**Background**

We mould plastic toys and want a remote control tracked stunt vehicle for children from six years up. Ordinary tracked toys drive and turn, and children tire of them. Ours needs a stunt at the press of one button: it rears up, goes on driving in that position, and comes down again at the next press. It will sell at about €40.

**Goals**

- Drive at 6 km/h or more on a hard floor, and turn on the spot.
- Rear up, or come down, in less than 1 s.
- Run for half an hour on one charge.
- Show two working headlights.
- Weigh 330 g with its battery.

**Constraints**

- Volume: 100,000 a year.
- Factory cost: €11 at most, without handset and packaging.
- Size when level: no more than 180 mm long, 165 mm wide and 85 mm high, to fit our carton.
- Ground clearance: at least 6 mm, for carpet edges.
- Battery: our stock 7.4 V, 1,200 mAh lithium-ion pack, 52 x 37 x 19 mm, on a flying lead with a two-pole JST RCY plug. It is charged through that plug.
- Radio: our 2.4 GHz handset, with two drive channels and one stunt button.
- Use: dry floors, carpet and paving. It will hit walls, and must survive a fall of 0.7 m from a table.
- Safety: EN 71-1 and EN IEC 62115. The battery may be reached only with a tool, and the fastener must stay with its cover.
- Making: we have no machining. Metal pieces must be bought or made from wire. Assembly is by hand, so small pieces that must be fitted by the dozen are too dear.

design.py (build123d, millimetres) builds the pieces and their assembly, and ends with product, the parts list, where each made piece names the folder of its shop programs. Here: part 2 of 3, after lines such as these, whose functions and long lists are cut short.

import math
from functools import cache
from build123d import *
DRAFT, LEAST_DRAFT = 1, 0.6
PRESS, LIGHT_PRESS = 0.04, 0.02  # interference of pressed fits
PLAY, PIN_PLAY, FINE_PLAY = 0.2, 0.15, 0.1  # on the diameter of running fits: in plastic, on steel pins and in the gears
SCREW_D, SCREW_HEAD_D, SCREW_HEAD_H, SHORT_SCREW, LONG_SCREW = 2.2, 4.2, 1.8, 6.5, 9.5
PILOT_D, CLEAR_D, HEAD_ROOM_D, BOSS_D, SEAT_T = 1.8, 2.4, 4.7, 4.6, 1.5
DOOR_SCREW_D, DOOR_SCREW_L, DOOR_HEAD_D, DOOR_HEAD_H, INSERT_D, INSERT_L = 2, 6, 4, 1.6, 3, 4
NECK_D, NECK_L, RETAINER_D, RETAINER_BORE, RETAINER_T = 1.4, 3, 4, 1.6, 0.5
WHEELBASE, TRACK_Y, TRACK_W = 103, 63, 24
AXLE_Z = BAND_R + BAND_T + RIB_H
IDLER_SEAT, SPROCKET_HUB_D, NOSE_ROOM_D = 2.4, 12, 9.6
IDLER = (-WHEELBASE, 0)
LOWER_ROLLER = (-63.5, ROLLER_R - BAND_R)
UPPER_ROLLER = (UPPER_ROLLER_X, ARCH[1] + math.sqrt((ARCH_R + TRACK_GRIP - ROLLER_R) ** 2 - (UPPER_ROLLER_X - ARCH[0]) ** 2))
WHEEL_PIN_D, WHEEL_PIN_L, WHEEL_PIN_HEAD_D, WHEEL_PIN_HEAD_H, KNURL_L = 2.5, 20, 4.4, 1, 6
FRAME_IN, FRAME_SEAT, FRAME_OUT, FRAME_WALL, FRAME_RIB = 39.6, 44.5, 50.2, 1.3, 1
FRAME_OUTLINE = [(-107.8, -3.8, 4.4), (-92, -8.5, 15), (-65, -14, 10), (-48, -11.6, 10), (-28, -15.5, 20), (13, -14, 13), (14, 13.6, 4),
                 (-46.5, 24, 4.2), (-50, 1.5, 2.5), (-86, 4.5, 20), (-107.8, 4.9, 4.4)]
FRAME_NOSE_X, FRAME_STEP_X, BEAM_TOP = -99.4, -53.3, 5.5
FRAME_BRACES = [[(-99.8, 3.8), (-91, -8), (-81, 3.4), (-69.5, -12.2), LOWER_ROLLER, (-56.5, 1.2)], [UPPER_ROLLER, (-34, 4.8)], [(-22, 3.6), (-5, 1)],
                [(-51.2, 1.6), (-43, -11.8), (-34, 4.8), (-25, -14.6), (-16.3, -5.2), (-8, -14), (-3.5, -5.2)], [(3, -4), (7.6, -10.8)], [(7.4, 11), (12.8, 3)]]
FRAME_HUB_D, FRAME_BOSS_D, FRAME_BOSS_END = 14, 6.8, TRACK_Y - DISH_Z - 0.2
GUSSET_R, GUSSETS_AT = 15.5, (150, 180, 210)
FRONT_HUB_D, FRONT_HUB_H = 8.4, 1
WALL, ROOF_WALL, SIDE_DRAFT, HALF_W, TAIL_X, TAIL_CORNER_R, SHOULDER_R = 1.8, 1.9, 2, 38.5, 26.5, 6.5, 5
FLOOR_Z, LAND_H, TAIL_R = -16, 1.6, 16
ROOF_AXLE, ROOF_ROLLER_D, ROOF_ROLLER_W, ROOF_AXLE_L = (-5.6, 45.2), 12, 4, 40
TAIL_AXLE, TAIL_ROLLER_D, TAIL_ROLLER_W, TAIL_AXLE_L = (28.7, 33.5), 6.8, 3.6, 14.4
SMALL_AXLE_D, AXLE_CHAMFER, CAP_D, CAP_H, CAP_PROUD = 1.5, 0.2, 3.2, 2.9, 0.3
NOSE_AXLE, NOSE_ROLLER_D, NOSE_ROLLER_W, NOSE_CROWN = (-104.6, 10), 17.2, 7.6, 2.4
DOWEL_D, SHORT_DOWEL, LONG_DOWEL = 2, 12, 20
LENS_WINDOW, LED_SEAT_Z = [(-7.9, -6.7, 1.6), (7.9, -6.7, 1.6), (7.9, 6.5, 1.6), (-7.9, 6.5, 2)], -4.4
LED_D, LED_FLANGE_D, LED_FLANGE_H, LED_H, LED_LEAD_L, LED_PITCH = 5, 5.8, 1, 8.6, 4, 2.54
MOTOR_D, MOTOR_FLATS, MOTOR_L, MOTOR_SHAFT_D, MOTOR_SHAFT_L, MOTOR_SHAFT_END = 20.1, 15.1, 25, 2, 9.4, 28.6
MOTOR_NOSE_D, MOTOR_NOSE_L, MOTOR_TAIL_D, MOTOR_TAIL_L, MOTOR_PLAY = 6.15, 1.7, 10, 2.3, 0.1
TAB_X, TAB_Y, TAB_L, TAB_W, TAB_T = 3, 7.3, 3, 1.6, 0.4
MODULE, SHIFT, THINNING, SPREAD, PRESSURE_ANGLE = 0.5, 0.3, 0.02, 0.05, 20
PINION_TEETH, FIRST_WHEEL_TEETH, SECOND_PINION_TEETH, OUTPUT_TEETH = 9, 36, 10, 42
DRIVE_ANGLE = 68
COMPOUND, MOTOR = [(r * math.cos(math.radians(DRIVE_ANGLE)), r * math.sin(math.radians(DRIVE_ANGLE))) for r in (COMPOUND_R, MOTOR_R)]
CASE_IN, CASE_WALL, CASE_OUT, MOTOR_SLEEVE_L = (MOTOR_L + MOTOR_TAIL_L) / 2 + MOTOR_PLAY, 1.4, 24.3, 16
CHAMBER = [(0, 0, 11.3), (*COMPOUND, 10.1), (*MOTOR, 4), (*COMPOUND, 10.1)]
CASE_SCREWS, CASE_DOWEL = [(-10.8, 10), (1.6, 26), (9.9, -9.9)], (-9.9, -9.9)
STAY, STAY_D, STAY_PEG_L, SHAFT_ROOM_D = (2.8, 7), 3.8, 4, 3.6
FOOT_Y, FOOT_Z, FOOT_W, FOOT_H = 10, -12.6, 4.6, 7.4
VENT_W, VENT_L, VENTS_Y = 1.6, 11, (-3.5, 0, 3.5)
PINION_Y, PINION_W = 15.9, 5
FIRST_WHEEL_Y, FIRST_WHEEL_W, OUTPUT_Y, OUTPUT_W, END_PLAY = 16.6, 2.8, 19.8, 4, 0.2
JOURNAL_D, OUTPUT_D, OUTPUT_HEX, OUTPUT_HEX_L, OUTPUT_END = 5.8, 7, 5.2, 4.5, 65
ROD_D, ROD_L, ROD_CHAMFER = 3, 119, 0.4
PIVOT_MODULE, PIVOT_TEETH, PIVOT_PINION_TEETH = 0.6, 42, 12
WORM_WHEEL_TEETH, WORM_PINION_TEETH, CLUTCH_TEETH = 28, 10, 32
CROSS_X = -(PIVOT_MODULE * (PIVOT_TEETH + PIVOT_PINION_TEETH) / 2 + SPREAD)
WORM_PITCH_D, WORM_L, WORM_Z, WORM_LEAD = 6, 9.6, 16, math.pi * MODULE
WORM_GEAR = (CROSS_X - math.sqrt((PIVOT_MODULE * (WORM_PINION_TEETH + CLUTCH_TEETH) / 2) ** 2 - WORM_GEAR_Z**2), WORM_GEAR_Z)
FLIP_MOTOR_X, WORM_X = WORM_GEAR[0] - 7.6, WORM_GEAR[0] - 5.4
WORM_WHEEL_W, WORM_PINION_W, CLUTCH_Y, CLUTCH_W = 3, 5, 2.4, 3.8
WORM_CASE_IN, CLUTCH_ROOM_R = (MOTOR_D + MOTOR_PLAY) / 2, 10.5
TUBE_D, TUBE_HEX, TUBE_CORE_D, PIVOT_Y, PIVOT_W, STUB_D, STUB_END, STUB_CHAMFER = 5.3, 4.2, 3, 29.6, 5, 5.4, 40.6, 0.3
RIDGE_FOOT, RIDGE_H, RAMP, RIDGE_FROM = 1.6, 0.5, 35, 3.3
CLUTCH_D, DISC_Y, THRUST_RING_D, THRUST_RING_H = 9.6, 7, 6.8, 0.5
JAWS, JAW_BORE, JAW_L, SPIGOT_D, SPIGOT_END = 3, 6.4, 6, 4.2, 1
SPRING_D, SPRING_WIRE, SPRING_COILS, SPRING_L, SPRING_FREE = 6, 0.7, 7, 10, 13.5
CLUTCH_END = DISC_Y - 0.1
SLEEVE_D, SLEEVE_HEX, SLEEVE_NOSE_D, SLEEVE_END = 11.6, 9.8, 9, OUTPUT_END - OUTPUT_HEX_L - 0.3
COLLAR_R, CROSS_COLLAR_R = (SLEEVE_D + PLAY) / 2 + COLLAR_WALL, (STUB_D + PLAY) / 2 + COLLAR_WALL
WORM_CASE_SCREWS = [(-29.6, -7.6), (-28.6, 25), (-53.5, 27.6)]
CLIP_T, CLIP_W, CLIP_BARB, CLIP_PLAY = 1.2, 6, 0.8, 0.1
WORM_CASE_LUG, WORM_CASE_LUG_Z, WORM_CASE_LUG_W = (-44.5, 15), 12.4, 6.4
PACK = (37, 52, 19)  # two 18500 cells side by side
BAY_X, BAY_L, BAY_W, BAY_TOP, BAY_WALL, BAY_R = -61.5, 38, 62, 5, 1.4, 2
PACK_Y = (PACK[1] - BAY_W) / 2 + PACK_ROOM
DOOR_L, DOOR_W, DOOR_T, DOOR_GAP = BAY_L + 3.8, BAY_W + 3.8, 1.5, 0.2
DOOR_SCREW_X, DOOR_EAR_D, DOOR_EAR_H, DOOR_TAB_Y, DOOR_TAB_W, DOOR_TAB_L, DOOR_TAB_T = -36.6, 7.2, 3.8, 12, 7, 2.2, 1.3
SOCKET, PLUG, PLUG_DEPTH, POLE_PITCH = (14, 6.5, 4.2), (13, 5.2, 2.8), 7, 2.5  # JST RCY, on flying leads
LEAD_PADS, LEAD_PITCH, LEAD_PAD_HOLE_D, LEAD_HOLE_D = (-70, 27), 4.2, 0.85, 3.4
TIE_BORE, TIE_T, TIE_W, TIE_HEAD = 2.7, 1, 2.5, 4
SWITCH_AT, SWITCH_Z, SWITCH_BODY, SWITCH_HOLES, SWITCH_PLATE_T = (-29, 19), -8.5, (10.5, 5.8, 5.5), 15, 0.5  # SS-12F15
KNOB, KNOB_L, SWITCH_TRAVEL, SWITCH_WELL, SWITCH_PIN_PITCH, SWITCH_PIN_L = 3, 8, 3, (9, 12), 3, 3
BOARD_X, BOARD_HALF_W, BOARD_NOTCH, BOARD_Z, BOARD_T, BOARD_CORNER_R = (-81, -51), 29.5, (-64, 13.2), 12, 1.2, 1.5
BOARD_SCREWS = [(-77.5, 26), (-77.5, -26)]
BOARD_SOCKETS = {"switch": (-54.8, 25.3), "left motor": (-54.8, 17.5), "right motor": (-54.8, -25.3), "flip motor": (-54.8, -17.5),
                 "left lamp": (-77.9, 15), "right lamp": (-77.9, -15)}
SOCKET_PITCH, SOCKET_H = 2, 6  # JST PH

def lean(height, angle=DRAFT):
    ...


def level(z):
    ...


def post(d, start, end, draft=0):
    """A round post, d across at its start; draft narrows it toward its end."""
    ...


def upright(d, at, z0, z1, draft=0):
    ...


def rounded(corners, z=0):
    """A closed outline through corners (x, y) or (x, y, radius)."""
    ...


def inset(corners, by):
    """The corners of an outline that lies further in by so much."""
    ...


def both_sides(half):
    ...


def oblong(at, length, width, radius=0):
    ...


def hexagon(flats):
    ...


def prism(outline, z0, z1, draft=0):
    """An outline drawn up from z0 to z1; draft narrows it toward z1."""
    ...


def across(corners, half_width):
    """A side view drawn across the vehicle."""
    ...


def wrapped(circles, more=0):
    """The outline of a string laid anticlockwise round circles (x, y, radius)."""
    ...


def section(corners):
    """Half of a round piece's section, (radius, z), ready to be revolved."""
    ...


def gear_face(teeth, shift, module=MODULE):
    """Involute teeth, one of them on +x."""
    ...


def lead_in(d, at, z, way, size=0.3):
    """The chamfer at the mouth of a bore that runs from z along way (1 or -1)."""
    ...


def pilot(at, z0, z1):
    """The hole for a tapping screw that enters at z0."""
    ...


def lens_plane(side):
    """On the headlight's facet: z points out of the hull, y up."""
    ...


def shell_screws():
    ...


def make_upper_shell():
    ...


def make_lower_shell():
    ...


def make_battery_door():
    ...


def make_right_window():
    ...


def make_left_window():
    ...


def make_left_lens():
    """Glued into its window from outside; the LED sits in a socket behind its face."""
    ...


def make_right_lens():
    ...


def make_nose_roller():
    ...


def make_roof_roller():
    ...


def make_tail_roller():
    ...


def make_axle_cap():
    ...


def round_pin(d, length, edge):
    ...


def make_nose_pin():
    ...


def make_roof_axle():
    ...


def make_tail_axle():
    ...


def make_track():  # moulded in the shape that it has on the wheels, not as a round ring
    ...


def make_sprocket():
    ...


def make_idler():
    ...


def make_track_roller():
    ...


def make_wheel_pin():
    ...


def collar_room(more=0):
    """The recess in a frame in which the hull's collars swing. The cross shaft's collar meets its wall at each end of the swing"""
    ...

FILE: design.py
def make_left_frame():
    """A deep channel with diagonal braces, which keep the idler's arm from twisting."""
    axles, hollow, room_r = (IDLER, LOWER_ROLLER, UPPER_ROLLER), inset(FRAME_OUTLINE, FRAME_WALL), COLLAR_R + 0.4
    with BuildPart() as frame:
        add(prism(FRAME_OUTLINE, FRAME_IN, FRAME_OUT, LEAST_DRAFT))
        # the arm is cored out from behind the wheels, the rear from the hull's side
        for front, rear, mouth, floor in ((FRAME_NOSE_X, FRAME_STEP_X - FRAME_WALL, FRAME_OUT, FRAME_IN + FRAME_WALL), (FRAME_STEP_X, TAIL_X, FRAME_IN, FRAME_OUT - FRAME_WALL)):
            pocket = prism(hollow, mouth, floor, LEAST_DRAFT) & prism(oblong(((front + rear) / 2, 0), rear - front, 80), mouth, floor, LEAST_DRAFT)
            kept = [upright(d, at, mouth, floor, -LEAST_DRAFT) for at, d in [*((at, FRAME_BOSS_D + 0.3) for at in axles[1:]), ((0, 0), FRAME_HUB_D)]]
            kept += [prism(wrapped([(*a, FRAME_RIB / 2), (*b, FRAME_RIB / 2)]), mouth, floor, -LEAST_DRAFT) for line in FRAME_BRACES for a, b in zip(line, line[1:])]
            if mouth == FRAME_IN:
                kept += [prism(collar_room(FRAME_WALL + 0.2), mouth, floor, -LEAST_DRAFT) - prism(collar_room(-0.2), mouth, floor, LEAST_DRAFT)]
            for solid in kept:
                pocket -= solid
            add(pocket, mode=Mode.SUBTRACT)
        add([prism(collar_room(), FRAME_SEAT, FRAME_IN, -LEAST_DRAFT), upright(2 * room_r, (0, 0), FRAME_SEAT, FRAME_IN, -LEAST_DRAFT)], mode=Mode.SUBTRACT)
        add([upright(FRAME_BOSS_D, at, FRAME_OUT, FRAME_BOSS_END, DRAFT) for at in axles])
        add(upright(FRONT_HUB_D, IDLER, FRAME_IN, FRAME_IN - FRONT_HUB_H, 3 * DRAFT))
        # the hub and its gussets stand in the sprocket's dish
        add(upright(FRAME_HUB_D, (0, 0), FRAME_OUT, FRAME_BOSS_END, LEAST_DRAFT))
        gusset = prism(oblong((GUSSET_R / 2, 0), GUSSET_R + 1, FRAME_WALL), FRAME_OUT, FRAME_BOSS_END, LEAST_DRAFT)
        gusset &= across([(0, FRAME_OUT), (GUSSET_R, FRAME_OUT), (GUSSET_R - 0.2, FRAME_OUT + 1), (FRAME_HUB_D / 2, FRAME_BOSS_END - 0.5), (0, FRAME_BOSS_END - 0.5)], FRAME_WALL)
        add([Rot(0, 0, angle) * gusset for angle in GUSSETS_AT])
        # the rollers' pins turn in their bosses; the idler's is pressed into a blind hole
        add([cut for at in axles[1:] for cut in (upright(WHEEL_PIN_D + PIN_PLAY, at, FRAME_BOSS_END, FRAME_SEAT, -LEAST_DRAFT), lead_in(WHEEL_PIN_D + PLAY, at, FRAME_SEAT, 1))], mode=Mode.SUBTRACT)
        add(upright(WHEEL_PIN_HEAD_D + 2 * PLAY, LOWER_ROLLER, FRAME_SEAT, FRAME_IN, -LEAST_DRAFT), mode=Mode.SUBTRACT)
        pin_tip = TRACK_Y + IDLER_SEAT + END_PLAY - WHEEL_PIN_L
        add([upright(WHEEL_PIN_D - PRESS, IDLER, FRAME_BOSS_END, pin_tip), lead_in(WHEEL_PIN_D - PRESS, IDLER, FRAME_BOSS_END, -1)], mode=Mode.SUBTRACT)
        add(upright(WHEEL_PIN_HEAD_D, IDLER, pin_tip - FRAME_WALL, FRAME_IN - FRONT_HUB_H, -DRAFT), mode=Mode.SUBTRACT)
        add([prism(hexagon(SLEEVE_HEX), FRAME_SEAT, FRAME_BOSS_END, LEAST_DRAFT), prism(hexagon(SLEEVE_HEX + 0.8), FRAME_SEAT, FRAME_SEAT + 0.5, 45)], mode=Mode.SUBTRACT)
    return frame.part


def make_right_frame():
    with BuildPart() as frame:
        add(mirror(make_left_frame(), Plane.XY, mode=Mode.PRIVATE))
    return frame.part


# ---------------------------------------------------------------- track drives


def motor_outline(more=0):
    r, flat = MOTOR_D / 2 + more, MOTOR_FLATS / 2 + more
    y = math.sqrt(r * r - flat * flat)
    return Wire([Edge.make_line((flat, -y), (flat, y)), Edge.make_three_point_arc((flat, y), (0, r), (-flat, y)),
                 Edge.make_line((-flat, y), (-flat, -y)), Edge.make_three_point_arc((-flat, -y), (0, -r), (flat, -y))])


def motor_vents():
    """Slots in the sleeve round the motor, open at its mouth."""
    mouth = CASE_IN - MOTOR_SLEEVE_L
    slots = [oblong((0, y), MOTOR_D + 6, VENT_W) for y in VENTS_Y] + [oblong((x, 0), VENT_W, MOTOR_D + 6) for x in VENTS_Y[::2]]
    return [Pos(*MOTOR) * prism(slot, mouth + VENT_L, mouth - 0.1, -DRAFT) for slot in slots]


def make_gear_case():
    floor, foot = CASE_IN + CASE_WALL, oblong((0, FOOT_Z + FOOT_H / 2), FOOT_W, FOOT_H)
    other = (-MOTOR[0], MOTOR[1])
    backing = [(*COMPOUND, 6), (*other, MOTOR_TAIL_D / 2 - 1)]  # the other unit's motor bears on this
    with BuildPart() as case:
        add(prism(wrapped(CHAMBER, CASE_WALL), CASE_IN, CASE_OUT, LEAST_DRAFT))
        add([prism(wrapped(backing), CASE_IN, floor), Pos(*MOTOR) * prism(motor_outline(CASE_WALL), CASE_IN, floor), prism(foot, CASE_IN, floor)])
        add([upright(BOSS_D + 0.2, at, CASE_IN, CASE_OUT, LEAST_DRAFT) for at in (*CASE_SCREWS, CASE_DOWEL)])
        add(prism(wrapped(CHAMBER), floor, CASE_OUT, -LEAST_DRAFT), mode=Mode.SUBTRACT)
        add([upright(BOSS_D, COMPOUND, floor, FIRST_WHEEL_Y - END_PLAY), upright(DOWEL_D, CASE_DOWEL, CASE_OUT, CASE_OUT + CASE_WALL, 3 * DRAFT)])
        sleeve = prism(motor_outline(CASE_WALL), CASE_IN, CASE_IN - MOTOR_SLEEVE_L, LEAST_DRAFT) - prism(motor_outline(MOTOR_PLAY / 2), CASE_IN, CASE_IN - MOTOR_SLEEVE_L, -LEAST_DRAFT)
        add((Pos(*MOTOR) * sleeve).cut(*motor_vents()))
        add(prism(foot, CASE_IN, FOOT_Y - BOSS_D / 2, LEAST_DRAFT))
        add([Rot(90, 0, 0) * cut for cut in pilot((0, FOOT_Y), -FOOT_Z, -FOOT_Z - FOOT_H + 1.2)], mode=Mode.SUBTRACT)
        add([upright(JOURNAL_D + PLAY, (0, 0), CASE_IN, floor), upright(MOTOR_NOSE_D + MOTOR_PLAY, MOTOR, CASE_IN, floor), upright(SHAFT_ROOM_D, other, CASE_IN, floor)], mode=Mode.SUBTRACT)
        add(lead_in(MOTOR_NOSE_D + MOTOR_PLAY, MOTOR, CASE_IN, 1), mode=Mode.SUBTRACT)
        # a peg and a socket, by which the two cases are pressed together into one unit
        peg, socket = STAY, (-STAY[0], STAY[1])
        add([upright(STAY_D, at, 0, CASE_IN, -LEAST_DRAFT) for at in (peg, socket)])
        add([upright(DOWEL_D + PRESS, peg, 0, 0.3 - STAY_PEG_L), upright(DOWEL_D + PRESS, peg, 0.3 - STAY_PEG_L, -STAY_PEG_L, 45)])
        add([upright(DOWEL_D, socket, 0, STAY_PEG_L + 1), lead_in(DOWEL_D, socket, 0, 1)], mode=Mode.SUBTRACT)
        add([upright(DOWEL_D - LIGHT_PRESS, COMPOUND, floor - 0.5, FIRST_WHEEL_Y), lead_in(DOWEL_D, COMPOUND, FIRST_WHEEL_Y - END_PLAY, -1)], mode=Mode.SUBTRACT)
        add([cut for at in CASE_SCREWS for cut in pilot(at, CASE_OUT, floor + 0.6)], mode=Mode.SUBTRACT)
        add(upright(CLEAR_D, CASE_DOWEL, CASE_IN, CASE_OUT - CASE_WALL, DRAFT), mode=Mode.SUBTRACT)
    return case.part


def make_gear_cover():
    top, bearing_end, pin_end = CASE_OUT + CASE_WALL, PIVOT_Y - END_PLAY, CASE_IN + CASE_WALL - 0.5 + SHORT_DOWEL + 0.1
    with BuildPart() as cover:
        with BuildSketch(level(CASE_OUT)):
            add(Face(wrapped(CHAMBER, CASE_WALL - 0.1)))
            with Locations(*CASE_SCREWS, CASE_DOWEL):
                Circle(BOSS_D / 2)
        extrude(amount=CASE_WALL)
        add([upright(OUTPUT_D + 2 * CASE_WALL, (0, 0), top, bearing_end, DRAFT), upright(BOSS_D, COMPOUND, top, pin_end + 1, DRAFT)])
        add([upright(OUTPUT_D + PLAY, (0, 0), CASE_OUT, bearing_end, LEAST_DRAFT), lead_in(OUTPUT_D + PLAY, (0, 0), CASE_OUT, 1)], mode=Mode.SUBTRACT)
        add([upright(DOWEL_D - LIGHT_PRESS, COMPOUND, CASE_OUT, pin_end), lead_in(DOWEL_D, COMPOUND, CASE_OUT, 1), upright(DOWEL_D + 0.06, CASE_DOWEL, CASE_OUT, top)], mode=Mode.SUBTRACT)
        add([upright(CLEAR_D, at, CASE_OUT, top) for at in CASE_SCREWS], mode=Mode.SUBTRACT)
    return cover.part


def make_motor_pinion():
    with BuildPart() as gear:
        extrude(gear_face(PINION_TEETH, SHIFT), amount=PINION_W)
        add([upright(MOTOR_SHAFT_D - PRESS, (0, 0), 0, PINION_W), lead_in(MOTOR_SHAFT_D - PRESS, (0, 0), 0, 1)], mode=Mode.SUBTRACT)
    return gear.part


def compound_gear(wheel_teeth, wheel_shift, wheel_w, pinion_teeth, length, pinion_module=MODULE):
    """A wheel and its pinion in one, to run on a 2 mm pin."""
    rim, hub = MODULE * (wheel_teeth / 2 - 1.25) - 1.5, pinion_module * (pinion_teeth / 2 + 0.5)
    with BuildPart() as gear:
        extrude(gear_face(wheel_teeth, wheel_shift), amount=wheel_w)
        extrude(Pos(0, 0, wheel_w) * gear_face(pinion_teeth, SHIFT, pinion_module), amount=length - wheel_w)
        if rim > hub + 1.5:
            revolve(section([(hub, 0), (rim, 0), (rim - 0.2, wheel_w - 1.6), (hub + 0.2, wheel_w - 1.6)]), Axis.Z, mode=Mode.SUBTRACT)
        add([upright(DOWEL_D + FINE_PLAY, (0, 0), 0, length), lead_in(DOWEL_D + FINE_PLAY, (0, 0), 0, 1)], mode=Mode.SUBTRACT)
    return gear.part


def make_compound_gear():
    return compound_gear(FIRST_WHEEL_TEETH, -SHIFT, FIRST_WHEEL_W, SECOND_PINION_TEETH, CASE_OUT - END_PLAY - FIRST_WHEEL_Y)


def output_radius(y):
    return OUTPUT_D / 2 - lean(y - CASE_OUT, LEAST_DRAFT)


def make_output_gear():
    """The steel rod lies in its shaft right out to the sprocket."""
    shoulder, face, hex_from, rod_end = CASE_IN + CASE_WALL + END_PLAY, OUTPUT_Y + OUTPUT_W, OUTPUT_END - OUTPUT_HEX_L, ROD_L / 2 + END_PLAY
    hub, rim = OUTPUT_D / 2 + 0.9, MODULE * (OUTPUT_TEETH / 2 - 1.25) - 1.6
    with BuildPart() as gear:
        extrude(Pos(0, 0, OUTPUT_Y) * gear_face(OUTPUT_TEETH, -SHIFT), amount=OUTPUT_W)
        revolve(section([(OUTPUT_D / 2, OUTPUT_Y), (rim, OUTPUT_Y), (rim - 0.2, face - 1.8), (OUTPUT_D / 2, face - 1.8)]), Axis.Z, mode=Mode.SUBTRACT)
        revolve(section([(0, CASE_IN), (JOURNAL_D / 2 - 0.3, CASE_IN), (JOURNAL_D / 2, CASE_IN + 0.3), (JOURNAL_D / 2, shoulder), (OUTPUT_D / 2 - 0.1, shoulder),
                         (OUTPUT_D / 2 + 0.05, face - 1.7), (hub, face - 1), (hub, CASE_OUT - END_PLAY), (OUTPUT_D / 2, CASE_OUT - END_PLAY), (output_radius(hex_from), hex_from), (0, hex_from)]), Axis.Z)
        add(prism(hexagon(OUTPUT_HEX), hex_from, OUTPUT_END, LEAST_DRAFT) & upright(OUTPUT_HEX + 2 * OUTPUT_HEX_L, (0, 0), hex_from, OUTPUT_END, 45))
        add([upright(ROD_D + FINE_PLAY, (0, 0), rod_end, CASE_IN, -LEAST_DRAFT), *pilot((0, 0), OUTPUT_END, rod_end)], mode=Mode.SUBTRACT)
    return gear.part


def make_axle_rod():
    return round_pin(ROD_D, ROD_L, ROD_CHAMFER)


# ---------------------------------------------------------------- flip drive


def make_pivot_gear():
    """The hull's pinion walks round it; its sleeve is keyed into the side frame, and carries the output shaft into the sprocket's hub."""
    face, shoulder, hub, rim = PIVOT_Y + PIVOT_W, HALF_W - WALL - 0.5, SLEEVE_D / 2 - 0.3, PIVOT_MODULE * (PIVOT_TEETH / 2 - 1.25) - 1.8
    hex_end = FRAME_BOSS_END - END_PLAY
    with BuildPart() as gear:
        extrude(Pos(0, 0, PIVOT_Y) * gear_face(PIVOT_TEETH, -SHIFT, PIVOT_MODULE), amount=PIVOT_W)
        revolve(section([(hub, PIVOT_Y), (rim, PIVOT_Y), (rim - 0.2, face - 1.8), (hub + 0.2, face - 1.8)]), Axis.Z, mode=Mode.SUBTRACT)
        add([upright(SLEEVE_D + 1.6, (0, 0), face, shoulder, DRAFT), upright(SLEEVE_D, (0, 0), shoulder, FRAME_SEAT, LEAST_DRAFT)])
        add(prism(hexagon(SLEEVE_HEX + PRESS), FRAME_SEAT, hex_end, LEAST_DRAFT) & upright(SLEEVE_HEX, (0, 0), hex_end, FRAME_SEAT, -45))
        add(upright(SLEEVE_NOSE_D, (0, 0), hex_end, SLEEVE_END, DRAFT))
        add([upright(2 * output_radius(PIVOT_Y) + PLAY, (0, 0), PIVOT_Y, SLEEVE_END, LEAST_DRAFT), lead_in(OUTPUT_D, (0, 0), PIVOT_Y, 1, 0.4)], mode=Mode.SUBTRACT)
    return gear.part


def tube_d(y):
    return TUBE_D - 2 * lean(PIVOT_Y - y, LEAST_DRAFT)


def make_pivot_pinion():
    """It runs in the worm case and in the shells' collar. The clutch disc on its hexagon keeps it in the case."""
    start, end, pin_end = PIVOT_Y - 0.4, PIVOT_Y + PIVOT_W + 0.6, LONG_DOWEL / 2 + 1
    with BuildPart() as gear:
        extrude(Pos(0, 0, start) * Rot(0, 0, 180 / PIVOT_PINION_TEETH) * gear_face(PIVOT_PINION_TEETH, SHIFT, PIVOT_MODULE), amount=end - start)
        add([upright(tube_d(start), (0, 0), start, WORM_CASE_IN, LEAST_DRAFT), upright(STUB_D, (0, 0), end, STUB_END, LEAST_DRAFT)])
        chamfer(gear.edges().sort_by(Axis.Z)[-1], STUB_CHAMFER)
        add(prism(hexagon(TUBE_HEX + PRESS), WORM_CASE_IN, DISC_Y, LEAST_DRAFT) & upright(TUBE_HEX + 0.05, (0, 0), DISC_Y, WORM_CASE_IN, -45))
        add([upright(DOWEL_D + FINE_PLAY, (0, 0), DISC_Y, pin_end), lead_in(DOWEL_D + FINE_PLAY, (0, 0), DISC_Y, 1, 0.2)], mode=Mode.SUBTRACT)
        add(upright(TUBE_CORE_D, (0, 0), STUB_END, pin_end, LEAST_DRAFT), mode=Mode.SUBTRACT)
    return gear.part


def ridges(height, more=0):
    """Across the face of a clutch disc, one to each tooth of its pinion."""
    foot, tip = RIDGE_FOOT / 2 + more, RIDGE_FOOT / 2 + more - height / math.tan(math.radians(RAMP))
    ridge = Pos(0, RIDGE_FROM + 1, 0) * across([(-foot, DISC_Y), (foot, DISC_Y), (tip, DISC_Y - height), (-tip, DISC_Y - height)], 1 + 10 * more)
    return [Rot(0, 0, k * 360 / PIVOT_PINION_TEETH) * ridge for k in range(PIVOT_PINION_TEETH)]


def make_clutch_disc():
    """Pressed on a pinion inside the worm case, whose wall takes the spring's thrust."""
    back = WORM_CASE_IN - THRUST_RING_H
    with BuildPart() as disc:
        add(ridges(RIDGE_H))
        add(upright(CLUTCH_D - 0.1, (0, 0), DISC_Y - RIDGE_H, DISC_Y), mode=Mode.INTERSECT)
        add([upright(CLUTCH_D, (0, 0), DISC_Y, back, DRAFT), upright(THRUST_RING_D, (0, 0), back, WORM_CASE_IN)])
        add([prism(hexagon(TUBE_HEX), WORM_CASE_IN, DISC_Y, LEAST_DRAFT)], mode=Mode.SUBTRACT)
    return disc.part


def jaws(root):
    """Three jaws round the spring, by which the clutch gear drives the dog and lets it slide. Their tips stay clear while both clutches ride over."""
    reach, half = CLUTCH_D, math.pi / JAWS / 2
    sector = inset([(0, 0), (reach, -reach * math.tan(half)), (reach, reach * math.tan(half))], FINE_PLAY / 4)
    ring = upright(CLUTCH_D - 0.1, (0, 0), root, root - JAW_L, LEAST_DRAFT) - upright(JAW_BORE, (0, 0), root, root - JAW_L, -LEAST_DRAFT)
    jaw = ring & prism(sector, root, root - JAW_L, LEAST_DRAFT)
    return [Rot(0, 0, k * 360 / JAWS) * jaw for k in range(JAWS)]


def clutch_face():
    """The grooves for a disc's ridges, round a sunk middle."""
    return [*ridges(RIDGE_H + 0.04, 0.01), upright(2 * RIDGE_FROM + 0.2, (0, 0), CLUTCH_END, DISC_Y - RIDGE_H - 0.15, DRAFT)]


def make_clutch_gear():
    """The spring presses it on the left disc's ridges, over which it rides under too much torque."""
    face, hub, rim, seat = CLUTCH_Y + CLUTCH_W, CLUTCH_D / 2, PIVOT_MODULE * (CLUTCH_TEETH / 2 - 1.25) - 1.8, SPRING_L / 2
    with BuildPart() as gear:
        extrude(Pos(0, 0, CLUTCH_Y) * gear_face(CLUTCH_TEETH, -SHIFT, PIVOT_MODULE), amount=CLUTCH_W)
        revolve(section([(hub + 0.1, face), (rim, face), (rim - 0.2, face - 2), (hub + 0.3, face - 2)]), Axis.Z, mode=Mode.SUBTRACT)
        add([upright(CLUTCH_D, (0, 0), face, CLUTCH_END, DRAFT), *jaws(CLUTCH_Y)])
        add(upright(JAW_BORE - 0.1, (0, 0), CLUTCH_Y, seat, LEAST_DRAFT), mode=Mode.SUBTRACT)
        add(upright(SPIGOT_D, (0, 0), seat, SPIGOT_END, DRAFT))
        add([*clutch_face(), upright(DOWEL_D - PRESS, (0, 0), SPIGOT_END, CLUTCH_END), lead_in(DOWEL_D - PRESS, (0, 0), SPIGOT_END, 1)], mode=Mode.SUBTRACT)
    return gear.part


def make_clutch_dog():
    """The same clutch for the right disc."""
    seat = SPRING_L / 2
    with BuildPart() as dog:
        add([upright(CLUTCH_D, (0, 0), seat, CLUTCH_END, DRAFT), upright(SPIGOT_D, (0, 0), seat, SPIGOT_END, DRAFT), *jaws(seat)])
        add([*clutch_face(), upright(DOWEL_D + FINE_PLAY, (0, 0), SPIGOT_END, CLUTCH_END), lead_in(DOWEL_D + FINE_PLAY, (0, 0), SPIGOT_END, 1)], mode=Mode.SUBTRACT)
    return dog.part


def make_clutch_spring():
    with BuildPart() as spring:
        with BuildSketch():
            Circle(SPRING_D / 2)
            Circle(SPRING_D / 2 - SPRING_WIRE, mode=Mode.SUBTRACT)
        extrude(amount=SPRING_L)
    return spring.part


def make_worm_gear():
    return compound_gear(WORM_WHEEL_TEETH, 0, WORM_WHEEL_W, WORM_PINION_TEETH, WORM_WHEEL_W + WORM_PINION_W, PIVOT_MODULE)


def make_worm():
    """One right-hand start; a groove crosses +x at each whole lead from z = 0."""
    pitch, slope = WORM_PITCH_D / 2, math.tan(math.radians(PRESSURE_ANGLE))
    root, over, half = pitch - 1.25 * MODULE, pitch + MODULE + 0.1, WORM_LEAD / 4 + 0.01
    groove = section([(root, -half + (pitch - root) * slope), (over, -half - (over - pitch) * slope), (over, half + (over - pitch) * slope), (root, half - (pitch - root) * slope)])
    turn = Solid.sweep(groove, Wire([Edge.make_helix(WORM_LEAD, WORM_LEAD, pitch)]), is_frenet=True)
    with BuildPart() as worm:
        add(Rot(0, 0, 45) * upright(WORM_PITCH_D + 2 * MODULE, (0, 0), 0, WORM_L))
        for k in range(-1, math.ceil(WORM_L / WORM_LEAD) + 1):
            add(Pos(0, 0, k * WORM_LEAD) * turn, mode=Mode.SUBTRACT, clean=False)
        add([upright(MOTOR_SHAFT_D - PRESS, (0, 0), 0, WORM_L), lead_in(MOTOR_SHAFT_D - PRESS, (0, 0), 0, 1)], mode=Mode.SUBTRACT, clean=False)
    return worm.part


def worm_chamber(more, depth):
    """The rooms of motor, worm and gears, from the split outward."""
    tail, flat = FLIP_MOTOR_X - MOTOR_L - 0.1, MOTOR_FLATS / 2 + 0.1
    pod = oblong(((tail + FLIP_MOTOR_X + 0.1) / 2, WORM_Z), FLIP_MOTOR_X + 0.1 - tail + 2 * more, 2 * (flat + more), more + 0.3 * bool(more))
    start, end = FLIP_MOTOR_X + CASE_WALL, WORM_X + WORM_L + 0.6
    nose = oblong(((start + end) / 2, WORM_Z), end - start + 2 * more, WORM_PITCH_D + 2 * MODULE + 1.4 + 2 * more, 0.5 + more)
    gears = [(CROSS_X, 0, CLUTCH_ROOM_R), (*WORM_GEAR, MODULE * (WORM_WHEEL_TEETH / 2 + 1) + 0.5)]
    return [prism(pod, 0, depth, LEAST_DRAFT), prism(nose, 0, depth, LEAST_DRAFT), prism(wrapped(gears, more), 0, depth, LEAST_DRAFT)]


def drive_clips():
    """A fork on the axle rod and a hook over the gear cases' front stay: with them the gearing is one unit, which is lowered into the shell."""
    slot, top, root = ROD_D / 2 + CLIP_PLAY, STAY[1] + STAY_D / 2 + CLIP_PLAY, CROSS_X + 4
    fork = both_sides([(root, slot + CLIP_T), (slot + 0.4, slot + CLIP_T), (slot + 0.4, slot + 0.5), (slot - 0.4, slot), (-slot, slot, slot - 0.05)])
    catch, tip = math.sqrt(CLIP_BARB * (STAY_D - CLIP_BARB)) + CLIP_PLAY - STAY[0], top - CLIP_PLAY - CLIP_BARB
    hook = [(root, top), (catch, top), (catch, tip), (catch + 0.4, tip), (catch + 2, top + 0.2), (catch + 2, top + CLIP_T), (root, top + CLIP_T)]
    return [prism(outline, 0, CLIP_W, LEAST_DRAFT) for outline in (fork[::-1], hook)]


def worm_case_half(gear_boss_end, ear_h, clips=()):
    """With its back toward +z."""
    deep = WORM_CASE_IN
    back, tail, (lug_x, lug_y) = deep + CASE_WALL, FLIP_MOTOR_X - MOTOR_L, WORM_CASE_LUG
    with BuildPart() as half:
        add([*worm_chamber(CASE_WALL, back), *clips])
        for (x, z), toward in zip(WORM_CASE_SCREWS, (WORM_GEAR, (WORM_CASE_SCREWS[1][0], WORM_Z), (WORM_CASE_SCREWS[2][0], WORM_Z))):
            inner = Vector(x, z) + (Vector(toward) - Vector(x, z)).normalized() * 5
            add(prism(wrapped([(x, z, BOSS_D / 2), (inner.X, inner.Y, BOSS_D / 2 - 1)]), 0, ear_h, LEAST_DRAFT))
        add(worm_chamber(0, deep), mode=Mode.SUBTRACT)
        add(upright(BOSS_D - 0.4, WORM_GEAR, gear_boss_end, deep, -DRAFT))
        add([upright(DOWEL_D + 0.02, WORM_GEAR, LONG_DOWEL / 2 + 0.2, 0, -LEAST_DRAFT), lead_in(DOWEL_D, WORM_GEAR, gear_boss_end, 1)], mode=Mode.SUBTRACT)
        add([upright(tube_d(back) + PIN_PLAY, (CROSS_X, 0), deep, back), lead_in(tube_d(back) + PIN_PLAY, (CROSS_X, 0), back, -1)], mode=Mode.SUBTRACT)
        add([post(MOTOR_NOSE_D + MOTOR_PLAY, (FLIP_MOTOR_X - 1, WORM_Z, 0), (FLIP_MOTOR_X + 2, WORM_Z, 0)), post(MOTOR_TAIL_D + 0.2, (tail + 1, WORM_Z, 0), (tail - 3, WORM_Z, 0))], mode=Mode.SUBTRACT)
        add([prism(oblong((tail + 7, WORM_Z + y), VENT_L - 3, VENT_W), deep - 1, back) for y in VENTS_Y], mode=Mode.SUBTRACT)
        # the lug that is screwed down on the battery box
        lug = prism(oblong((lug_x, WORM_CASE_LUG_Z + SEAT_T / 2), WORM_CASE_LUG_W, SEAT_T), back, lug_y + BOSS_D / 2, LEAST_DRAFT)
        add(lug - Pos(0, WORM_CASE_LUG_Z, 0) * across(oblong((lug_x, lug_y + 3 - CLEAR_D / 2), CLEAR_D, 6, CLEAR_D / 2 - 0.05), 5))
    return half.part


def make_left_worm_case():
    with BuildPart() as case:
        add(worm_case_half(WORM_WHEEL_W / 2 + WORM_PINION_W + END_PLAY, SEAT_T))
        add([upright(CLEAR_D, at, 0, SEAT_T) for at in WORM_CASE_SCREWS], mode=Mode.SUBTRACT)
        add(prism(oblong((FLIP_MOTOR_X - MOTOR_L - 1, WORM_Z), 4, 2 * TAB_X + 2.4), 0, TAB_Y + 1.6, DRAFT), mode=Mode.SUBTRACT)  # for the motor's tabs
    return case.part


def make_right_worm_case():
    with BuildPart() as case:
        add(mirror(worm_case_half(WORM_WHEEL_W / 2 + END_PLAY, SHORT_SCREW + 0.6, drive_clips()), Plane.XY, mode=Mode.PRIVATE))
        add([cut for at in WORM_CASE_SCREWS for cut in pilot(at, 0, 0.4 - SHORT_SCREW)], mode=Mode.SUBTRACT)
    return case.part


# ---------------------------------------------------------------- board


def board_outline():
    front, rear = BOARD_X
    return both_sides([(front, BOARD_HALF_W, BOARD_CORNER_R), (rear, BOARD_HALF_W, BOARD_CORNER_R), (rear, BOARD_NOTCH[1], BOARD_CORNER_R), (*BOARD_NOTCH, BOARD_CORNER_R)])


def make_receiver_board():
    with BuildPart() as board:
        extrude(Face(rounded(board_outline()[::-1])), amount=BOARD_T, dir=(0, 0, 1))
        with Locations(*BOARD_SCREWS):
            Hole(CLEAR_D / 2)
        with Locations(LEAD_PADS), GridLocations(LEAD_PITCH, 0, 2, 1):
            Hole(LEAD_PAD_HOLE_D / 2)
    return board.part


# ---------------------------------------------------------------- bought parts


def tapping_screw(length):
    r, head = SCREW_D / 2, SCREW_HEAD_D / 2
    with BuildPart() as screw:
        revolve(section([(0, -length), (0.2, -length), (r, 0.8 * SCREW_D - length), (r, 0), (head, 0), (head, 1.05), (1.4, SCREW_HEAD_H), (0, SCREW_HEAD_H)]), Axis.Z)
        with BuildSketch(level(SCREW_HEAD_H)):
            Rectangle(2.2, 0.5)
            Rectangle(0.5, 2.2)
        extrude(amount=-1, mode=Mode.SUBTRACT)
    return screw.part


def make_short_screw():
    return tapping_screw(SHORT_SCREW)


def make_long_screw():
    return tapping_screw(LONG_SCREW)


def make_door_screw():
    r, neck, head = DOOR_SCREW_D / 2, NECK_D / 2, DOOR_HEAD_D / 2
    with BuildPart() as screw:
        revolve(section([(0, -DOOR_SCREW_L), (neck, -DOOR_SCREW_L), (r, 0.3 - DOOR_SCREW_L), (r, -NECK_L), (neck, -NECK_L), (neck, 0), (head, 0), (head, DOOR_HEAD_H, 0.7), (0, DOOR_HEAD_H)]), Axis.Z)
        with BuildSketch(level(DOOR_HEAD_H)):
            Rectangle(2, 0.5)
            Rectangle(0.5, 2)
        extrude(amount=-1, mode=Mode.SUBTRACT)
    return screw.part


def make_screw_retainer():
    """The thread is driven through it once; then it lies round the screw's neck."""
    with BuildPart() as washer:
        Cylinder(RETAINER_D / 2, RETAINER_T, align=(Align.CENTER, Align.CENTER, Align.MAX))
        Hole(RETAINER_BORE / 2)
    return washer.part


def make_door_insert():
    with BuildPart() as insert:
        Cylinder(INSERT_D / 2, INSERT_L, align=(Align.CENTER, Align.CENTER, Align.MAX))
        Hole(DOOR_SCREW_D / 2)
    return insert.part


def dowel(d, length):
    with BuildPart() as pin:
        Cylinder(d / 2, length, align=(Align.CENTER, Align.CENTER, Align.MIN))
        chamfer(pin.edges().filter_by(GeomType.CIRCLE), d / 10)
    return pin.part


def make_short_dowel():
    return dowel(DOWEL_D, SHORT_DOWEL)


def make_long_dowel():
    return dowel(DOWEL_D, LONG_DOWEL)

def make_motor():
    with BuildPart() as motor:
        add(prism(motor_outline(), -MOTOR_L, 0))
        add([upright(MOTOR_NOSE_D, (0, 0), 0, MOTOR_NOSE_L), upright(MOTOR_TAIL_D, (0, 0), -MOTOR_L, -MOTOR_L - MOTOR_TAIL_L)])
        with BuildSketch(level(-MOTOR_L)):
            with Locations((-TAB_X, TAB_Y), (TAB_X, TAB_Y)):
                Rectangle(TAB_T, TAB_W)
        extrude(amount=-TAB_L)
        add(upright(MOTOR_SHAFT_D + 0.04, (0, 0), -MOTOR_L - MOTOR_TAIL_L, MOTOR_NOSE_L), mode=Mode.SUBTRACT)
    return motor.part


def make_motor_rotor():
    with BuildPart() as rotor:
        add(upright(MOTOR_SHAFT_D, (0, 0), -MOTOR_SHAFT_END, MOTOR_SHAFT_L))
        chamfer(rotor.edges().sort_by(Axis.Z)[-1], 0.2)
    return rotor.part


def make_motor_capacitor():
    with BuildPart() as capacitor:
        Box(3.2, 2.4, 2)
        fillet(capacitor.edges(), 0.6)
        Cylinder(0.25, 2 * TAB_X - TAB_T, rotation=(0, 90, 0))
    return capacitor.part


def make_led():
    with BuildPart() as led:
        revolve(section([(0, 0), (LED_FLANGE_D / 2, 0), (LED_FLANGE_D / 2, LED_FLANGE_H), (LED_D / 2, LED_FLANGE_H), (LED_D / 2, LED_H, LED_D / 2 - 0.1), (0, LED_H)]), Axis.Z)
        with BuildSketch():
            with Locations((-LED_PITCH / 2, 0), (LED_PITCH / 2, 0)):
                Rectangle(0.5, 0.5)
        extrude(amount=-LED_LEAD_L)
    return led.part


def make_battery():
    with BuildPart() as pack:
        with BuildSketch(Plane.XZ):
            RectangleRounded(PACK[0], PACK[2], PACK[2] / 2 - 0.5)
        extrude(amount=PACK[1] / 2, both=True)
    return pack.part


def make_battery_socket():
    with BuildPart() as socket:
        Box(*SOCKET, align=(Align.MAX, Align.CENTER, Align.CENTER))
        Box(PLUG_DEPTH, PLUG[1] - PRESS, PLUG[2] - PRESS, align=(Align.MAX, Align.CENTER, Align.CENTER), mode=Mode.SUBTRACT)
    return socket.part


def make_battery_plug():
    with BuildPart() as plug:
        with Locations((-PLUG_DEPTH, 0)):
            Box(*PLUG, align=(Align.MIN, Align.CENTER, Align.CENTER))
    return plug.part


def make_lead_tie():
    """Drawn tight round the board's flying lead above the battery box, it takes the pull when the pack is unplugged."""
    with BuildPart() as tie:
        with BuildSketch():
            Circle(TIE_BORE / 2 + TIE_T)
            with Locations(((TIE_BORE + TIE_HEAD) / 2 + 0.2, 0)):
                Rectangle(TIE_HEAD, TIE_HEAD)
            Circle(TIE_BORE / 2, mode=Mode.SUBTRACT)
        extrude(amount=TIE_W)
    return tie.part


def make_switch():
    with BuildPart() as switch:
        Box(SWITCH_HOLES + BOSS_D, SWITCH_BODY[1], SWITCH_PLATE_T, align=(Align.CENTER, Align.CENTER, Align.MIN))
        Box(*SWITCH_BODY, align=(Align.CENTER, Align.CENTER, Align.MIN))
        with Locations(*[(k * SWITCH_PIN_PITCH, 0, SWITCH_BODY[2]) for k in (-1, 0, 1)]):
            Box(0.5, 1.4, SWITCH_PIN_L, align=(Align.CENTER, Align.CENTER, Align.MIN))
        with Locations((-SWITCH_HOLES / 2, 0), (SWITCH_HOLES / 2, 0)):
            Hole(CLEAR_D / 2)
        Box(KNOB + SWITCH_TRAVEL, KNOB + 0.1, 2.5, align=(Align.CENTER, Align.CENTER, Align.MIN), mode=Mode.SUBTRACT)
    return switch.part


def make_switch_knob():
    with BuildPart() as knob:
        with Locations((0, 0, -KNOB_L)):
            Box(KNOB, KNOB, KNOB_L + 2.45, align=(Align.CENTER, Align.CENTER, Align.MIN))
    return knob.part


# ---------------------------------------------------------------- places

HULL = Pos(0, 0, AXLE_Z)
LEFT = HULL * Rot(90, 0, 0)  # side view, z toward -y
RIGHT = HULL * Rot(0, 0, 180) * Rot(90, 0, 0)  # the same, turned half round
SIDES = (LEFT, RIGHT)
UPWARD = Rot(180, 0, 0)


def outward(side, at, y, turn=0):
    """At (x, z) in side view, y out from the middle on that side, with z pointing outward."""
    return HULL * Pos(at[0], 0, at[1]) * Rot(-90 * side, 0, 0) * Pos(0, 0, y) * Rot(0, 0, turn)


def meshing(turn, teeth, other_teeth, toward):
    """How far a gear is turned to mesh with one that is turned by turn and sees it in the direction toward."""
    return toward + 180 + 180 / other_teeth - (turn - toward) * teeth / other_teeth


COMPOUND_TURN = meshing(0, OUTPUT_TEETH, SECOND_PINION_TEETH, DRIVE_ANGLE)
PINION_TURN = meshing(COMPOUND_TURN, FIRST_WHEEL_TEETH, PINION_TEETH, DRIVE_ANGLE)
WORM_GEAR_TURN = meshing(0, CLUTCH_TEETH, WORM_PINION_TEETH, math.degrees(math.atan2(WORM_GEAR[1], WORM_GEAR[0] - CROSS_X)))
TOP_TOOTH_X = WORM_GEAR[0] + (90 - WORM_GEAR_TURN) % (360 / WORM_WHEEL_TEETH) / 360 * WORM_WHEEL_TEETH * WORM_LEAD
WORM_TURN = 180 - (TOP_TOOTH_X - WORM_X) / WORM_LEAD * 360
FLIP_MOTOR = HULL * Plane(origin=(FLIP_MOTOR_X, 0, WORM_Z), x_dir=(0, 0, 1), z_dir=(1, 0, 0)).location
MOTORS = [unit * Pos(*MOTOR, CASE_IN) for unit in SIDES] + [FLIP_MOTOR]
CROSS = LEFT * Pos(CROSS_X, 0)
LAMPS = [HULL * lens_plane(side).location * Pos(0, 0, LED_SEAT_Z - LED_FLANGE_H) for side in (-1, 1)]
SWITCH = HULL * Pos(*SWITCH_AT, SWITCH_Z)
INLET = HULL * Pos(BAY_X + (SOCKET[0] - PLUG[0] + PLUG_DEPTH) / 2, BAY_W / 2 - SOCKET[1] / 2 - 1, FLOOR_Z + DOOR_T + SOCKET[2] / 2)
DOOR_EAR = HULL * Pos(DOOR_SCREW_X, 0, FLOOR_Z + DOOR_EAR_H)
WHEEL_PINS = [outward(side, IDLER, TRACK_Y + IDLER_SEAT + END_PLAY) * UPWARD for side in (-1, 1)]
WHEEL_PINS += [outward(side, at, FRAME_SEAT - END_PLAY) for at in (LOWER_ROLLER, UPPER_ROLLER) for side in (-1, 1)]
ROOF_ROLLER_Y, TAIL_ROLLER_Y = ROOF_AXLE_L / 2 - CAP_PROUD, TAIL_AXLE_L / 2 - CAP_PROUD

if __name__ == "__main__":
    short_screw, long_screw, short_dowel, long_dowel = make_short_screw(), make_long_screw(), make_short_dowel(), make_long_dowel()
    track, sprocket, idler, track_roller, wheel_pin = make_track(), make_sprocket(), make_idler(), make_track_roller(), make_wheel_pin()
    gear_case, gear_cover, motor_pinion, compound, output_gear = make_gear_case(), make_gear_cover(), make_motor_pinion(), make_compound_gear(), make_output_gear()
    motor, rotor, capacitor, led = make_motor(), make_motor_rotor(), make_motor_capacitor(), make_led()
    pivot_gear, pivot_pinion, clutch_disc = make_pivot_gear(), make_pivot_pinion(), make_clutch_disc()
    roof_roller, tail_roller, axle_cap = make_roof_roller(), make_tail_roller(), make_axle_cap()
    assembly = Compound(children=[
        LEFT * make_left_frame(),  # Left frame-1
        LEFT * make_right_frame(),  # Right frame-1
        *[LEFT * Pos(0, 0, -side * TRACK_Y) * track for side in (-1, 1)],  # Track
        *[unit * Pos(0, 0, TRACK_Y) * sprocket for unit in SIDES],  # Sprocket
        *[outward(side, IDLER, TRACK_Y, 90 * (side + 1)) * idler for side in (-1, 1)],  # Idler
        *[outward(side, at, TRACK_Y, 90 * (side + 1)) * track_roller for at in (LOWER_ROLLER, UPPER_ROLLER) for side in (-1, 1)],  # Track roller
        *[place * wheel_pin for place in WHEEL_PINS],  # Wheel pin
        HULL * make_upper_shell(),  # Upper shell-1
        HULL * make_lower_shell(),  # Lower shell-1
        HULL * make_battery_door(),  # Battery door-1
        HULL * make_left_window(),  # Left window-1
        HULL * make_right_window(),  # Right window-1
        HULL * lens_plane(-1).location * make_left_lens(),  # Left lens-1
        HULL * lens_plane(1).location * make_right_lens(),  # Right lens-1
        *[lamp * led for lamp in LAMPS],  # LED
        outward(-1, NOSE_AXLE, 0) * make_nose_roller(),  # Nose roller-1
        outward(-1, NOSE_AXLE, 0) * make_nose_pin(),  # Nose pin-1
        outward(-1, ROOF_AXLE, 0) * make_roof_axle(),  # Roof axle-1
        outward(-1, TAIL_AXLE, 0) * make_tail_axle(),  # Tail axle-1
        *[outward(side, ROOF_AXLE, ROOF_ROLLER_Y) * roof_roller for side in (-1, 1)],  # Roof roller
        *[outward(side, TAIL_AXLE, TAIL_ROLLER_Y) * tail_roller for side in (-1, 1)],  # Tail roller
        *[outward(side, at, length / 2) * axle_cap for at, length in ((ROOF_AXLE, ROOF_AXLE_L), (TAIL_AXLE, TAIL_AXLE_L)) for side in (-1, 1)],  # Axle cap
        *[unit * gear_case for unit in SIDES],  # Gear case
        *[unit * gear_cover for unit in SIDES],  # Gear cover
        *[place * motor for place in MOTORS],  # Motor
        *[place * rotor for place in MOTORS],  # Motor rotor
        *[place * Pos(0, TAB_Y, -MOTOR_L - 1.3) * capacitor for place in MOTORS],  # Motor capacitor
        *[unit * Pos(*MOTOR, PINION_Y) * Rot(0, 0, PINION_TURN) * motor_pinion for unit in SIDES],  # Motor pinion
        *[unit * Pos(*COMPOUND, FIRST_WHEEL_Y) * Rot(0, 0, COMPOUND_TURN) * compound for unit in SIDES],  # Compound gear
        *[unit * Pos(*COMPOUND, CASE_IN + CASE_WALL - 0.5) * short_dowel for unit in SIDES],  # Gear pin
        *[unit * output_gear for unit in SIDES],  # Output gear
        LEFT * make_axle_rod(),  # Axle rod-1
        *[unit * pivot_gear for unit in SIDES],  # Pivot gear
        *[outward(side, (CROSS_X, 0), 0) * pivot_pinion for side in (-1, 1)],  # Pivot pinion
        *[outward(side, (CROSS_X, 0), 0) * clutch_disc for side in (-1, 1)],  # Clutch disc
        CROSS * Pos(0, 0, -LONG_DOWEL / 2) * long_dowel,  # Cross shaft-1
        CROSS * make_clutch_gear(),  # Clutch gear-1
        outward(1, (CROSS_X, 0), 0, 180 / JAWS) * make_clutch_dog(),  # Clutch dog-1
        CROSS * Pos(0, 0, -SPRING_L / 2) * make_clutch_spring(),  # Clutch spring-1
        outward(-1, WORM_GEAR, -WORM_WHEEL_W / 2, WORM_GEAR_TURN) * make_worm_gear(),  # Worm gear-1
        outward(-1, WORM_GEAR, -LONG_DOWEL / 2) * long_dowel,  # Worm gear pin-1
        FLIP_MOTOR * Pos(0, 0, WORM_X - FLIP_MOTOR_X) * Rot(0, 0, WORM_TURN) * make_worm(),  # Worm-1
        LEFT * make_left_worm_case(),  # Left worm case-1
        LEFT * make_right_worm_case(),  # Right worm case-1
        HULL * Pos(0, 0, BOARD_Z) * make_receiver_board(),  # Receiver board-1
        HULL * Pos(BAY_X, PACK_Y, FLOOR_Z + DOOR_T + PACK[2] / 2) * make_battery(),  # Battery-1
        INLET * make_battery_socket(),  # Battery socket-1
        INLET * make_battery_plug(),  # Battery plug-1
        HULL * Pos(*LEAD_PADS, BAY_TOP + BAY_WALL) * make_lead_tie(),  # Lead tie-1
        SWITCH * make_switch(),  # Switch-1
        SWITCH * Pos(SWITCH_TRAVEL / 2, 0, 0) * make_switch_knob(),  # Switch knob-1
        *[HULL * Pos(x, y, joint - SEAT_T) * UPWARD * long_screw for x, y, joint, _ in shell_screws()],  # Shell screw
        *[unit * Pos(0, 0, OUTPUT_END + SEAT_T) * short_screw for unit in SIDES],  # Sprocket screw
        *[unit * Pos(*at, CASE_OUT + CASE_WALL) * short_screw for unit in SIDES for at in CASE_SCREWS],  # Cover screw
        *[HULL * Pos(0, side * FOOT_Y, FOOT_Z - SEAT_T) * UPWARD * short_screw for side in (-1, 1)],  # Drive screw
        *[LEFT * Pos(*at, SEAT_T) * short_screw for at in WORM_CASE_SCREWS],  # Worm case screw
        *[HULL * Pos(WORM_CASE_LUG[0], side * WORM_CASE_LUG[1], WORM_CASE_LUG_Z + SEAT_T) * short_screw for side in (-1, 1)],  # Lug screw
        *[HULL * Pos(*at, BOARD_Z + BOARD_T) * short_screw for at in BOARD_SCREWS],  # Board screw
        *[SWITCH * Pos(way * SWITCH_HOLES / 2, 0, SWITCH_PLATE_T) * short_screw for way in (-1, 1)],  # Switch screw
        DOOR_EAR * Pos(0, 0, -RETAINER_T - SEAT_T) * UPWARD * make_door_screw(),  # Door screw-1
        DOOR_EAR * make_screw_retainer(),  # Screw retainer-1
        DOOR_EAR * UPWARD * make_door_insert(),  # Door insert-1
    ])

    GREEN, DARK, CREAM, TINT = "#62b030 plastic", "#3a3a40 plastic", "#ece8dc plastic", "#b0b0ff clear"
    UP, DOWN = (0, 0, 1), (0, 0, -1)
    LEFT_RIGHT = (("left", -1, 1), ("right", 1, 2))

    def made(name, material, finish, **more):
        return {name: {"folder": name.lower().replace(" ", "_"), "material": material, "finish": finish, **more}}

    def copies(name, *numbers):
        return [f"{name}-{k}" for k in numbers]

    def spot(place, *point):
        return [round(v, 3) for v in (place * Pos(*point)).position]

    def heading(place, *way):
        return [round(v, 4) for v in ((place * Pos(*way)).position - place.position).normalized()]

    def axle(name, on, at, y=0):
        return {"name": name, "type": "hinge", "on": on, "moves": name, "at": spot(HULL, at[0], y, at[1]), "axis": [0, -1, 0]}

    def put(names, way, travel):
        return {"put": names if isinstance(names, list) else [names], "from": list(way), "travel": travel}

    # The electrics. One rail: 7.4 V from the protected pack, through its plug, a 2 A resettable fuse and a MOSFET; 0.8 A running, 1.4 A in a spin, 2.7 A as both tracks start.
    # The pack's lead (40 long) and the board's (70 long), both 24 AWG, lie folded beside the pack, and come out of the bay with their plug and socket for charging.
    # The slide switch works the MOSFET's gate by two 30 AWG wires, and so cuts everything.
    # A regulator on the board gives 3.3 V, 100 mA, to the controller and the radio.
    # Each motor has a bridge of a DRV8833 (2.7 to 10.8 V, limited to 1.5 A), a resettable fuse of its own and two 26 AWG wires to a PH socket.
    # The controller reads the bridges' shunts, and stops a motor that takes over 1 A for half a second.
    # A flip is a pulse of 0.8 s, at whose end the clutches click (0.9 A); the tracks pause for it.
    # It starts softly: the controller's timer outputs (PA4, PA5) raise the bridge's PWM, in slow decay, from nothing to full in 0.3 s, so that the clutches take up the hull without riding over.
    # Headlights (14 mA each): from the rail through a resistor, two 30 AWG wires to the socket on the far side, long enough to lift the upper shell's tail and unplug them.
    def lead(d, colour, *points):
        return {"d": d, "finish": f"{colour} plastic", "through": [["hull", *point] for point in points]}

    def hull_point(x, y, z, *way):
        return spot(HULL, x, y, z), heading(HULL, *way)

    def board_pole(socket, pole):
        x, y = BOARD_SOCKETS[socket]
        return hull_point(x, y + pole * SOCKET_PITCH / 2, BOARD_Z + BOARD_T + SOCKET_H, 0, 0, -1)

    def on_part(place, point, way):
        return spot(place, *point), heading(place, *way)

    POWER_WIRE, THIN_WIRE, TAB_END = 1.2, 0.8, -MOTOR_L - TAB_L
    pack_end, inlet_y, (pad_x, pad_y) = PACK_Y + PACK[1] / 2, INLET.position.Y, LEAD_PADS
    cables = [cable for pole, colour in ((-1, "red"), (1, "black")) for cable in (
        # pack to plug
        lead(POWER_WIRE, colour, hull_point(-73, pack_end, -5.6 + 0.7 * pole, 0, 1, 0), hull_point(-68.5, 25.2, -5.6 + 0.7 * pole, 1, 0, 0),
             hull_point(-50, inlet_y - 1.2 - 0.7 * pole, -4.6, 1, 0.1, 0), hull_point(-45.6, inlet_y - pole, -8.4, 0, 0, -1),
             on_part(INLET, (PLUG[0] - PLUG_DEPTH, -pole * POLE_PITCH / 2, 0), (-1, 0, 0))),
        # board to socket
        lead(POWER_WIRE, colour, hull_point(pad_x - pole * LEAD_PITCH / 2, pad_y, BOARD_Z, 0.5 * pole, 0, -1), hull_point(pad_x - 0.6 * pole, pad_y - 0.3 * pole, BAY_TOP + 3.5, 0, 0, -1),
             hull_point(pad_x - 0.3 * pole, pad_y - 0.6 * pole, BAY_TOP + 0.5, 0, 0, -1), hull_point(-65.5, pad_y - 1.4 - 0.65 * pole, 1.2, 1, -0.1, 0),
             hull_point(-58, pad_y - 1.4 - 0.65 * pole, 3.6, 1, 0, 0), hull_point(-52.5, 29.4 - 0.65 * pole, -1, 0, 0, -1), hull_point(-57, 29.4 - 0.65 * pole, -5.2, -1, 0, 0),
             hull_point(-73.5, inlet_y + 1.2 - 0.7 * pole, -4.4, -1, -0.1, 0), hull_point(-77.6, inlet_y - pole, -8.4, 0, 0, -1),
             on_part(INLET, (-SOCKET[0], -pole * POLE_PITCH / 2, 0), (1, 0, 0))),
        # switch
        lead(THIN_WIRE, "grey", on_part(SWITCH, (SWITCH_PIN_PITCH * (pole + 1) / 2, 0, SWITCH_BODY[2] + SWITCH_PIN_L), UP), hull_point(-36, 21.5 + pole, 18.5, -1, 0.1, 0.8),
             hull_point(-49.5, 23.6 + pole, 23.8, -1, 0.2, 0), board_pole("switch", pole)),
        # motors
        lead(POWER_WIRE, "yellow" if pole < 0 else "orange", on_part(MOTORS[0], (pole * TAB_X, TAB_Y, TAB_END), DOWN), hull_point(3.5 + 2 * pole, 20.2 + pole, 30.5, -1, 0, 0),
             hull_point(-30, 20 + pole, 29.5, -1, 0, -0.1), hull_point(-48.5, 17.8 + pole, 26, -1, -0.1, -0.25), board_pole("left motor", pole)),
        lead(POWER_WIRE, "white" if pole < 0 else "black", on_part(MOTORS[1], (-pole * TAB_X, TAB_Y, TAB_END), DOWN), hull_point(-16 + 2 * pole, -20.2 - pole, 30, -1, 0, 0),
             hull_point(-48.5, -24.8 - pole, 26, -1, -0.1, -0.25), board_pole("right motor", -pole)),
        lead(POWER_WIRE, "blue" if pole < 0 else "green", on_part(FLIP_MOTOR, (pole * TAB_X, TAB_Y, TAB_END), DOWN if pole > 0 else (0.6, 0, -0.8)),
             hull_point(-68.8 + pole, -13 + pole / 2, 21 + pole, 0.1, -1, 0.55), hull_point(-61, -17.5 + pole, 24.6, 1, -0.1, 0), board_pole("flip motor", pole)),
        # headlights: black from the cathode to the socket's pin 1, which is ground; red from the anode to pin 2
        *[lead(THIN_WIRE, "black" if pole < 0 else "red", on_part(LAMPS[k - 1], (pole * LED_PITCH / 2, 0, -LED_LEAD_L), DOWN), hull_point(-83.2 - side * pole * 0.8, side * 16.6 - pole * 0.8, 14.5, 0, -0.3 * side, 1),
               hull_point(-81 + 1.5 * side, 0, 18.5 + pole * 0.6, 0.1, -side, 0.1), hull_point(-78.6, -side * 12 + pole, 22 + side * pole * 0.5, 0.2, -side, 0.1),
               board_pole(f"{name} lamp", pole)) for name, side, k in LEFT_RIGHT])]

    MOTOR_NAME = "130-size brushed DC motor 7.4 V, 19000 rpm free, 5 mN m at 1.8 A, knurled shaft"
    SWITCH_NAME = "slide switch SS-12F15, SPDT 50 V 0.5 A, with mounting ears and a knob 8 long"

    def drive_unit(side, k):
        out, back = (0, side, 0), (0, -side, 0)
        return [{"group": f"drive motor {k}", "steps": [{"put": [f"Motor-{k}", f"Motor rotor-{k}"]}, put(f"Motor capacitor-{k}", back, 8), put(f"Motor pinion-{k}", out, 12)]},
                {"group": f"drive unit {k}", "steps": [
                    {"put": [f"Gear case-{k}"]}, put(f"@drive motor {k}", back, 35), put(f"Gear pin-{k}", out, 15), put(f"Compound gear-{k}", out, 15), put(f"Output gear-{k}", out, 15),
                    put(f"Gear cover-{k}", out, 40), put(copies("Cover screw", 3 * k - 2, 3 * k - 1, 3 * k), out, 10), put(f"Pivot gear-{k}", out, 35)]}]

    def side_frame(name, side, k):
        return {"group": f"{name} frame", "steps": [
            {"put": [f"{name.title()} frame-1"]}, put(copies("Wheel pin", k + 2, k + 4), (0, -side, 0), 28), put([f"Idler-{k}", *copies("Track roller", k, k + 2)], (0, side, 0), 20),
            put(f"Wheel pin-{k}", (0, side, 0), 32)]}

    product = {
        "name": "Radio-controlled tracked stunt vehicle",
        "yearly": 100000,
        "pieces": {
            **made("Upper shell", "ABS", GREEN), **made("Lower shell", "ABS", GREEN), **made("Battery door", "ABS", GREEN),
            **made("Left window", "ABS", DARK), **made("Right window", "ABS", DARK), **made("Left lens", "PC", TINT), **made("Right lens", "PC", TINT),
            **made("Nose roller", "acetal (POM)", "black plastic"), **made("Roof roller", "PA6", DARK), **made("Tail roller", "PA6", DARK),
            **made("Nose pin", "stainless steel 304", "stainless steel"), **made("Axle cap", "acetal (POM)", GREEN),
            **made("Roof axle", "stainless steel 304", "stainless steel"), **made("Tail axle", "stainless steel 304", "stainless steel"),
            **made("Left frame", "PA6", GREEN), **made("Right frame", "PA6", GREEN), **made("Track", "TPE", "#2c2c31 rubber"),
            **made("Sprocket", "ABS", GREEN), **made("Idler", "PA6", GREEN), **made("Track roller", "ABS", GREEN), **made("Wheel pin", "cold-heading steel C10C", "black zinc steel"),
            **made("Gear case", "PA6", CREAM), **made("Gear cover", "PA6", CREAM), **made("Motor pinion", "acetal (POM)", "white plastic"),
